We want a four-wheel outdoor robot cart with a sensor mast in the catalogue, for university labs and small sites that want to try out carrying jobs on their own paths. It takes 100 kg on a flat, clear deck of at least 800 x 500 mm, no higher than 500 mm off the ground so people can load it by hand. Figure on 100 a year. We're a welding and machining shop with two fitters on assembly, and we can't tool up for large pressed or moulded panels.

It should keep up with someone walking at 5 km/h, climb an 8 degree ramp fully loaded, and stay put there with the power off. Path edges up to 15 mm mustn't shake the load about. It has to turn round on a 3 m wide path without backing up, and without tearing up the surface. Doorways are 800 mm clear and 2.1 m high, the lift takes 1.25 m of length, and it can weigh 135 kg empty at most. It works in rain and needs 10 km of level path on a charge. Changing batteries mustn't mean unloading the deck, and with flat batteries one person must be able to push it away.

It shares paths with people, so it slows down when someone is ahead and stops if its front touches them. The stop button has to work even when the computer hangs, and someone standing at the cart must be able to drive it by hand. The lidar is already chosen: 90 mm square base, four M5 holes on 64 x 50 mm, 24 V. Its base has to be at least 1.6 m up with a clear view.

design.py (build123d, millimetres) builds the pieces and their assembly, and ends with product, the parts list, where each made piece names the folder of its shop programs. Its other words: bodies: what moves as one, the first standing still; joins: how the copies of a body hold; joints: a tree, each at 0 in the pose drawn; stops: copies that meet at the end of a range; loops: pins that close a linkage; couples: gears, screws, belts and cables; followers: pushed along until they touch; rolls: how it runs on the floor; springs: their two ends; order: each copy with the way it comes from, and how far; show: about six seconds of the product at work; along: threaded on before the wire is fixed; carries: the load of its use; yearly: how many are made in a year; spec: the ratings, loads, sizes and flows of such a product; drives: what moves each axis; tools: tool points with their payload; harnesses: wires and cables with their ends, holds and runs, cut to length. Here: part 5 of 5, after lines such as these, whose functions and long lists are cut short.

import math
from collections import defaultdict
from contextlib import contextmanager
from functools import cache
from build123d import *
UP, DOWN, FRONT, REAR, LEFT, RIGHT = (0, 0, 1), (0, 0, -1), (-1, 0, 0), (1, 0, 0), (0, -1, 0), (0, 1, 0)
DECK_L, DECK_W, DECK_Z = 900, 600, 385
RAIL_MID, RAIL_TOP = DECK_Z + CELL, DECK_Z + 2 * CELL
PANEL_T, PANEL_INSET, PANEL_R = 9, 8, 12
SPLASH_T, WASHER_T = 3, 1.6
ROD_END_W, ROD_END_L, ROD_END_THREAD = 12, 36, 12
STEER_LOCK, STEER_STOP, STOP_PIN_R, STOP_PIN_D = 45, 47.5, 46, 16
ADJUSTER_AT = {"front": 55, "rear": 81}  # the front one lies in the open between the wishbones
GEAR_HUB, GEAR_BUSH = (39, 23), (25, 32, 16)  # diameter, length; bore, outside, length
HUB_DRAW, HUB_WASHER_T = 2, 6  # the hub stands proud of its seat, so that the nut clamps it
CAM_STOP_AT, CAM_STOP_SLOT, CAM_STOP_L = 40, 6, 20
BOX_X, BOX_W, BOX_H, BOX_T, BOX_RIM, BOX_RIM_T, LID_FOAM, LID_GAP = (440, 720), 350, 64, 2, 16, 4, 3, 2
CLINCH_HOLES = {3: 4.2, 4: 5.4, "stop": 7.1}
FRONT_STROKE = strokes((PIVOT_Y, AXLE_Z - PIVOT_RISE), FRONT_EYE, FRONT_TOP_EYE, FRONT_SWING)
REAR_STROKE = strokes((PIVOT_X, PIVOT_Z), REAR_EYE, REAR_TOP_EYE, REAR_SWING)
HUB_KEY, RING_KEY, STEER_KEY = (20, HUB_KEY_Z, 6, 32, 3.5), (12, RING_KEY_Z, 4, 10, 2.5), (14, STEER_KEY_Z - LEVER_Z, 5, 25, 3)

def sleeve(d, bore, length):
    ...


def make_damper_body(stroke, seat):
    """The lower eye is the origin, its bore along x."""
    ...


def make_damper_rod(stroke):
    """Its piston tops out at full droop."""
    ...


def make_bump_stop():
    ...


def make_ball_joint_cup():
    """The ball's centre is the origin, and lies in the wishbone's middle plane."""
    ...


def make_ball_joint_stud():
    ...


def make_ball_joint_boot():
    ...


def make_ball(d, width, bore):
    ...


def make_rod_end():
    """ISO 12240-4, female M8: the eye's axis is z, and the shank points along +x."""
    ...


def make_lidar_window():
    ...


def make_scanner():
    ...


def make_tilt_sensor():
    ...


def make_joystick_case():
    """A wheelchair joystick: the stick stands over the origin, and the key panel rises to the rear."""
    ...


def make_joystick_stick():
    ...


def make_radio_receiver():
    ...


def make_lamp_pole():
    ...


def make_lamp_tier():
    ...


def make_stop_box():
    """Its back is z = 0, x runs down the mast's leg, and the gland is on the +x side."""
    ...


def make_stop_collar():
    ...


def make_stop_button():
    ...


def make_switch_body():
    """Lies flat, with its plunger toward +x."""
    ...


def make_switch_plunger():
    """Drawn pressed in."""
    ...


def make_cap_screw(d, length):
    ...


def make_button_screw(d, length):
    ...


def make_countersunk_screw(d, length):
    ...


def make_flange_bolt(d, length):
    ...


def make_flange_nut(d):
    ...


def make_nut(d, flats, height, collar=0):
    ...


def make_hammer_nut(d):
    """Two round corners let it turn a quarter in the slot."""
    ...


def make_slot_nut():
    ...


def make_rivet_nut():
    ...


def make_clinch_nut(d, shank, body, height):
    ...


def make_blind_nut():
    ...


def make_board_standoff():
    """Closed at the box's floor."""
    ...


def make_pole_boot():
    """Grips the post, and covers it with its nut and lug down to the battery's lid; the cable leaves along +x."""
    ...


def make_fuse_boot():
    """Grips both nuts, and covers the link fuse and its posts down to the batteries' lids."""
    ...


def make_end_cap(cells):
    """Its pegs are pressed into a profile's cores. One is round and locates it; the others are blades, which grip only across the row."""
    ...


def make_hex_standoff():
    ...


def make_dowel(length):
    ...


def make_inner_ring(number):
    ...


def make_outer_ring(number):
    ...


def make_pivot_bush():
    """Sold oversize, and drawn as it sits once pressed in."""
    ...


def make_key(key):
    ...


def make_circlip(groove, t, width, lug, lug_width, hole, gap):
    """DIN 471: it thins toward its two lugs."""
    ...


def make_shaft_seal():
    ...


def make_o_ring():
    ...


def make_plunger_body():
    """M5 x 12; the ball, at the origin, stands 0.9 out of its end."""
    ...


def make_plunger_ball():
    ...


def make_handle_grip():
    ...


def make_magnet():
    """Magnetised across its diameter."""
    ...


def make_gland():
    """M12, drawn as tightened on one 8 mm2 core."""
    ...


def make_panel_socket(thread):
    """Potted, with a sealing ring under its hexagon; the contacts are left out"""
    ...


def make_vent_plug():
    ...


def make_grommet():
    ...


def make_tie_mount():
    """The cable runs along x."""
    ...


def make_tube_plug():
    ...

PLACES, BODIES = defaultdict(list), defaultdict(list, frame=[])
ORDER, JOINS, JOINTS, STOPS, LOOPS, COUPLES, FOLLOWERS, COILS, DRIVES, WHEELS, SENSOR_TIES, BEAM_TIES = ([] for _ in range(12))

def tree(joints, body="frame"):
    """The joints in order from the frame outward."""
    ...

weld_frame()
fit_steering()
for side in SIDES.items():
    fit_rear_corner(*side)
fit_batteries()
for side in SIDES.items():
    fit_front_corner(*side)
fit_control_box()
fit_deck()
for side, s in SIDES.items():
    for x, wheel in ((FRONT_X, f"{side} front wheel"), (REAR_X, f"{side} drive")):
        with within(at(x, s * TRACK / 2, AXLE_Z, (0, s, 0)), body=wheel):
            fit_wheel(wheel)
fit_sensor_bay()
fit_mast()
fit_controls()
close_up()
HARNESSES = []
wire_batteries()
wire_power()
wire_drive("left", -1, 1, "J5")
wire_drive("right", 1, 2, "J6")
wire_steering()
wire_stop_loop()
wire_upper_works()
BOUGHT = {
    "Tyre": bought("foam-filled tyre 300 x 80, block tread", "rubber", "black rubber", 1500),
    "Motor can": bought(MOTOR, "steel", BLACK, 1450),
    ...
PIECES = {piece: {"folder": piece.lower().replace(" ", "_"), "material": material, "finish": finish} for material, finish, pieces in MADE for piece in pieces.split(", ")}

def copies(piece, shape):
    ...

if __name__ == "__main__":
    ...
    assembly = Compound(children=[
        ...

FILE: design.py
        *copies("Lidar window", make_lidar_window()),  # Lidar window
        *copies("Scanner", make_scanner()),  # Scanner
        *copies("Tilt sensor", make_tilt_sensor()),  # Tilt sensor
        *copies("Joystick case", make_joystick_case()),  # Joystick case
        *copies("Joystick stick", make_joystick_stick()),  # Joystick stick
        *copies("Radio receiver", make_radio_receiver()),  # Radio receiver
        *copies("Lamp pole", make_lamp_pole()),  # Lamp pole
        *copies("Green lamp tier", make_lamp_tier()),  # Green lamp tier
        *copies("Amber lamp tier", make_lamp_tier()),  # Amber lamp tier
        *copies("Red lamp tier", make_lamp_tier()),  # Red lamp tier
        *copies("Lamp nut", make_nut(18, 24, 5)),  # Lamp nut
        *copies("Stop box", make_stop_box()),  # Stop box
        *copies("Stop collar", make_stop_collar()),  # Stop collar
        *copies("Stop button", make_stop_button()),  # Stop button
        *copies("Switch body", make_switch_body()),  # Switch body
        *copies("Switch plunger", make_switch_plunger()),  # Switch plunger
        *copies("Ball joint cup", make_ball_joint_cup()),  # Ball joint cup
        *copies("Ball joint stud", make_ball_joint_stud()),  # Ball joint stud
        *copies("Ball joint boot", make_ball_joint_boot()),  # Ball joint boot
        *copies("Rod end", make_rod_end()),  # Rod end
        *copies("Rod end ball", make_ball(15.88, ROD_END_W, 8)),  # Rod end ball
        *copies("Plunger body", make_plunger_body()),  # Plunger body
        *copies("Plunger ball", make_plunger_ball()),  # Plunger ball
        *copies("Pivot bush", make_pivot_bush()),  # Pivot bush
        *copies("Shaft seal", make_shaft_seal()),  # Shaft seal
        *copies("Circlip 15", make_circlip(14.3, 1, 2.2, 3.6, 3.4, 1.7, 3.3)),  # Circlip 15
        *copies("Gear bush", sleeve(GEAR_BUSH[1] + 0.04, GEAR_BUSH[0], GEAR_BUSH[2])),  # Gear bush
        *copies("Hub key", make_key(HUB_KEY)),  # Hub key
        *copies("Steering key", make_key(STEER_KEY)),  # Steering key
        *copies("Ring gear key", make_key(RING_KEY)),  # Ring gear key
        *copies("Handle grip", make_handle_grip()),  # Handle grip
        *copies("End cap", make_end_cap(1)),  # End cap
        *copies("Wide end cap", make_end_cap(4)),  # Wide end cap
        *copies("Grommet", make_grommet()),  # Grommet
        *copies("Tube plug", make_tube_plug()),  # Tube plug
        *copies("Rivet nut", make_rivet_nut()),  # Rivet nut
        *copies("Hammer nut M5", make_hammer_nut(5)),  # Hammer nut M5
        *copies("Hammer nut M6", make_hammer_nut(6)),  # Hammer nut M6
        *copies("Slot nut M8", make_slot_nut()),  # Slot nut M8
        *copies("Pole nut", make_flange_nut(6)),  # Pole nut
        *copies("Disc standoff", make_hex_standoff()),  # Disc standoff
        *copies("Large washer M6", sleeve(18, 6.4, WASHER_T)),  # Large washer M6
        *copies("Heavy washer M12", sleeve(30, 13, HUB_WASHER_T)),  # Heavy washer M12
        *copies("Blind nut", make_blind_nut()),  # Blind nut
        *copies("Board standoff", make_board_standoff()),  # Board standoff
        *copies("Seal ring", sleeve(11, 8.2, 1)),  # Seal ring
        *copies("Seal lip", sleeve(8.2, 6, 1.25)),  # Seal lip
        *copies("Pole boot", make_pole_boot()),  # Pole boot
        *copies("Fuse boot", make_fuse_boot()),  # Fuse boot
        *copies("Tie mount", make_tie_mount()),  # Tie mount
        *copies("Gland", make_gland()),  # Gland
        *copies("Vent plug", make_vent_plug()),  # Vent plug
        *copies("Motor socket", make_panel_socket(25)),  # Motor socket
        *copies("Socket 4-pin power", make_panel_socket(16)),  # Socket 4-pin power
        *copies("Socket 4-pin", make_panel_socket(16)),  # Socket 4-pin
        *copies("Socket 5-pin", make_panel_socket(16)),  # Socket 5-pin
        *copies("Socket 8-pin", make_panel_socket(16)),  # Socket 8-pin
        *copies("Gland nut M12", make_nut(12, 17, 5)),  # Gland nut M12
        *copies("Gland nut M16", make_nut(16, 20, 5)),  # Gland nut M16
        *copies("Gland nut M25", make_nut(25, 32, 5)),  # Gland nut M25

        *copies("Lock nut M8", make_nut(8, 13, 6.8, 2.4)),  # Lock nut M8
        *copies("Lock nut M12", make_nut(12, 18, 10.8, 3.6)),  # Lock nut M12
        *copies("Jam nut", make_nut(8, 13, 4)),  # Jam nut
        *copies("Washer M12", sleeve(24, 13, 2.5)),  # Washer M12
        *copies("Dowel", make_dowel(14)),  # Dowel
        *copies("Cam pin", make_dowel(CAM_STOP_L)),  # Cam pin
        *copies("Lid stop", sleeve(CLINCH_HOLES["stop"], 4, BOX_RIM_T + LID_GAP)),  # Lid stop
        *copies("Clinch nut M6", make_clinch_nut(6, 8.75, 11, 4)),  # Clinch nut M6
        *copies("Sensor magnet", make_magnet()),  # Sensor magnet
        *copies("Cam O-ring", make_o_ring()),  # Cam O-ring
        *copies("Inner ring 6001", make_inner_ring(6001)),  # Inner ring 6001
        *copies("Inner ring 6202", make_inner_ring(6202)),  # Inner ring 6202
        *copies("Inner ring 6204", make_inner_ring(6204)),  # Inner ring 6204
        *copies("Outer ring 6001", make_outer_ring(6001)),  # Outer ring 6001
        *copies("Outer ring 6202", make_outer_ring(6202)),  # Outer ring 6202
        *copies("Outer ring 6204", make_outer_ring(6204)),  # Outer ring 6204
        *copies("Front damper body", make_damper_body(FRONT_STROKE, ADJUSTER_AT["front"])),  # Front damper body
        *copies("Front damper rod", make_damper_rod(FRONT_STROKE)),  # Front damper rod
        *copies("Front bump stop", make_bump_stop()),  # Front bump stop
        *copies("Rear damper body", make_damper_body(REAR_STROKE, ADJUSTER_AT["rear"])),  # Rear damper body
        *copies("Rear damper rod", make_damper_rod(REAR_STROKE)),  # Rear damper rod
        *copies("Rear bump stop", make_bump_stop()),  # Rear bump stop
        *copies("Countersunk screw M5x16", make_countersunk_screw(5, 16)),  # Countersunk screw M5x16
        *copies("Countersunk screw M5x20", make_countersunk_screw(5, 20)),  # Countersunk screw M5x20
        *copies("Cap screw M6x12", make_cap_screw(6, 12)),  # Cap screw M6x12
        *copies("Cap screw M4x10", make_cap_screw(4, 10)),  # Cap screw M4x10
        *copies("Cap screw M5x16", make_cap_screw(5, 16)),  # Cap screw M5x16
        *copies("Cap screw M6x16", make_cap_screw(6, 16)),  # Cap screw M6x16
        *copies("Cap screw M4x45", make_cap_screw(4, 45)),  # Cap screw M4x45
        *copies("Cap screw M3x8", make_cap_screw(3, 8)),  # Cap screw M3x8
        *copies("Button screw M4x10", make_button_screw(4, 10)),  # Button screw M4x10
        *copies("Flange bolt M8x20", make_flange_bolt(8, 20)),  # Flange bolt M8x20
        *copies("Flange bolt M10x20", make_flange_bolt(10, 20)),  # Flange bolt M10x20
        *copies("Flange bolt M8x50", make_flange_bolt(8, 50)),  # Flange bolt M8x50
        *copies("Flange bolt M8x45", make_flange_bolt(8, 45)),  # Flange bolt M8x45
        *copies("Button screw M6x10", make_button_screw(6, 10)),  # Button screw M6x10
        *copies("Button screw M6x12", make_button_screw(6, 12)),  # Button screw M6x12
        *copies("Flange bolt M6x20", make_flange_bolt(6, 20)),  # Flange bolt M6x20
        *copies("Button screw M6x20", make_button_screw(6, 20)),  # Button screw M6x20
        *copies("Cap screw M8x35", make_cap_screw(8, 35)),  # Cap screw M8x35
        *copies("Cap screw M3x6", make_cap_screw(3, 6)),  # Cap screw M3x6
        *copies("Flange bolt M6x35", make_flange_bolt(6, 35)),  # Flange bolt M6x35
        *copies("Flange bolt M8x16", make_flange_bolt(8, 16)),  # Flange bolt M8x16
        *copies("Flange bolt M6x45", make_flange_bolt(6, 45)),  # Flange bolt M6x45
        *copies("Cap screw M5x20", make_cap_screw(5, 20)),  # Cap screw M5x20
        *copies("Cap screw M3x16", make_cap_screw(3, 16)),  # Cap screw M3x16
        *copies("Cap screw M5x12", make_cap_screw(5, 12)),  # Cap screw M5x12
        *copies("Cap screw M6x10", make_cap_screw(6, 10)),  # Cap screw M6x10
        *copies("Countersunk screw M6x12", make_countersunk_screw(6, 12)),  # Countersunk screw M6x12
        *copies("Flange bolt M6x16", make_flange_bolt(6, 16)),  # Flange bolt M6x16
    ])

product = {
    "name": "Four-wheel outdoor cargo robot with sensor mast",
    "yearly": 100,
    "pieces": {**PIECES, **BOUGHT},
    "bodies": dict(BODIES),
    "joins": JOINS,
    "joints": tree(JOINTS),
    "stops": STOPS,
    "loops": LOOPS,
    "couples": COUPLES,
    "followers": FOLLOWERS,
    "springs": COILS,
    "drives": DRIVES,
    "rolls": {"along": list(FRONT), "wheels": WHEELS},
    "harnesses": HARNESSES,
    "order": ORDER,
    "tools": [{"on": "Deck panel-1", "at": [DECK_L / 2, 0, RAIL_TOP + PANEL_T], "payload_kg": 100}],
    "carries": [{"on": ["Deck panel-1"], "newtons": 981}],
    "spec": {"size": [1123, DECK_W, 1874], "grams": 110000, "volts": 24, "watts": 550},  # the mass is an estimate
    "show": [
        {"move": {"roll": 700}, "seconds": 2},
        {"move": {"steering": STEER_LOCK}, "seconds": 0.8},
        {"move": {"steering": -STEER_LOCK}, "seconds": 1.5},
        {"move": {"steering": 0}, "seconds": 0.8},
        {"move": {"roll": 0}, "seconds": 2},
    ],
}
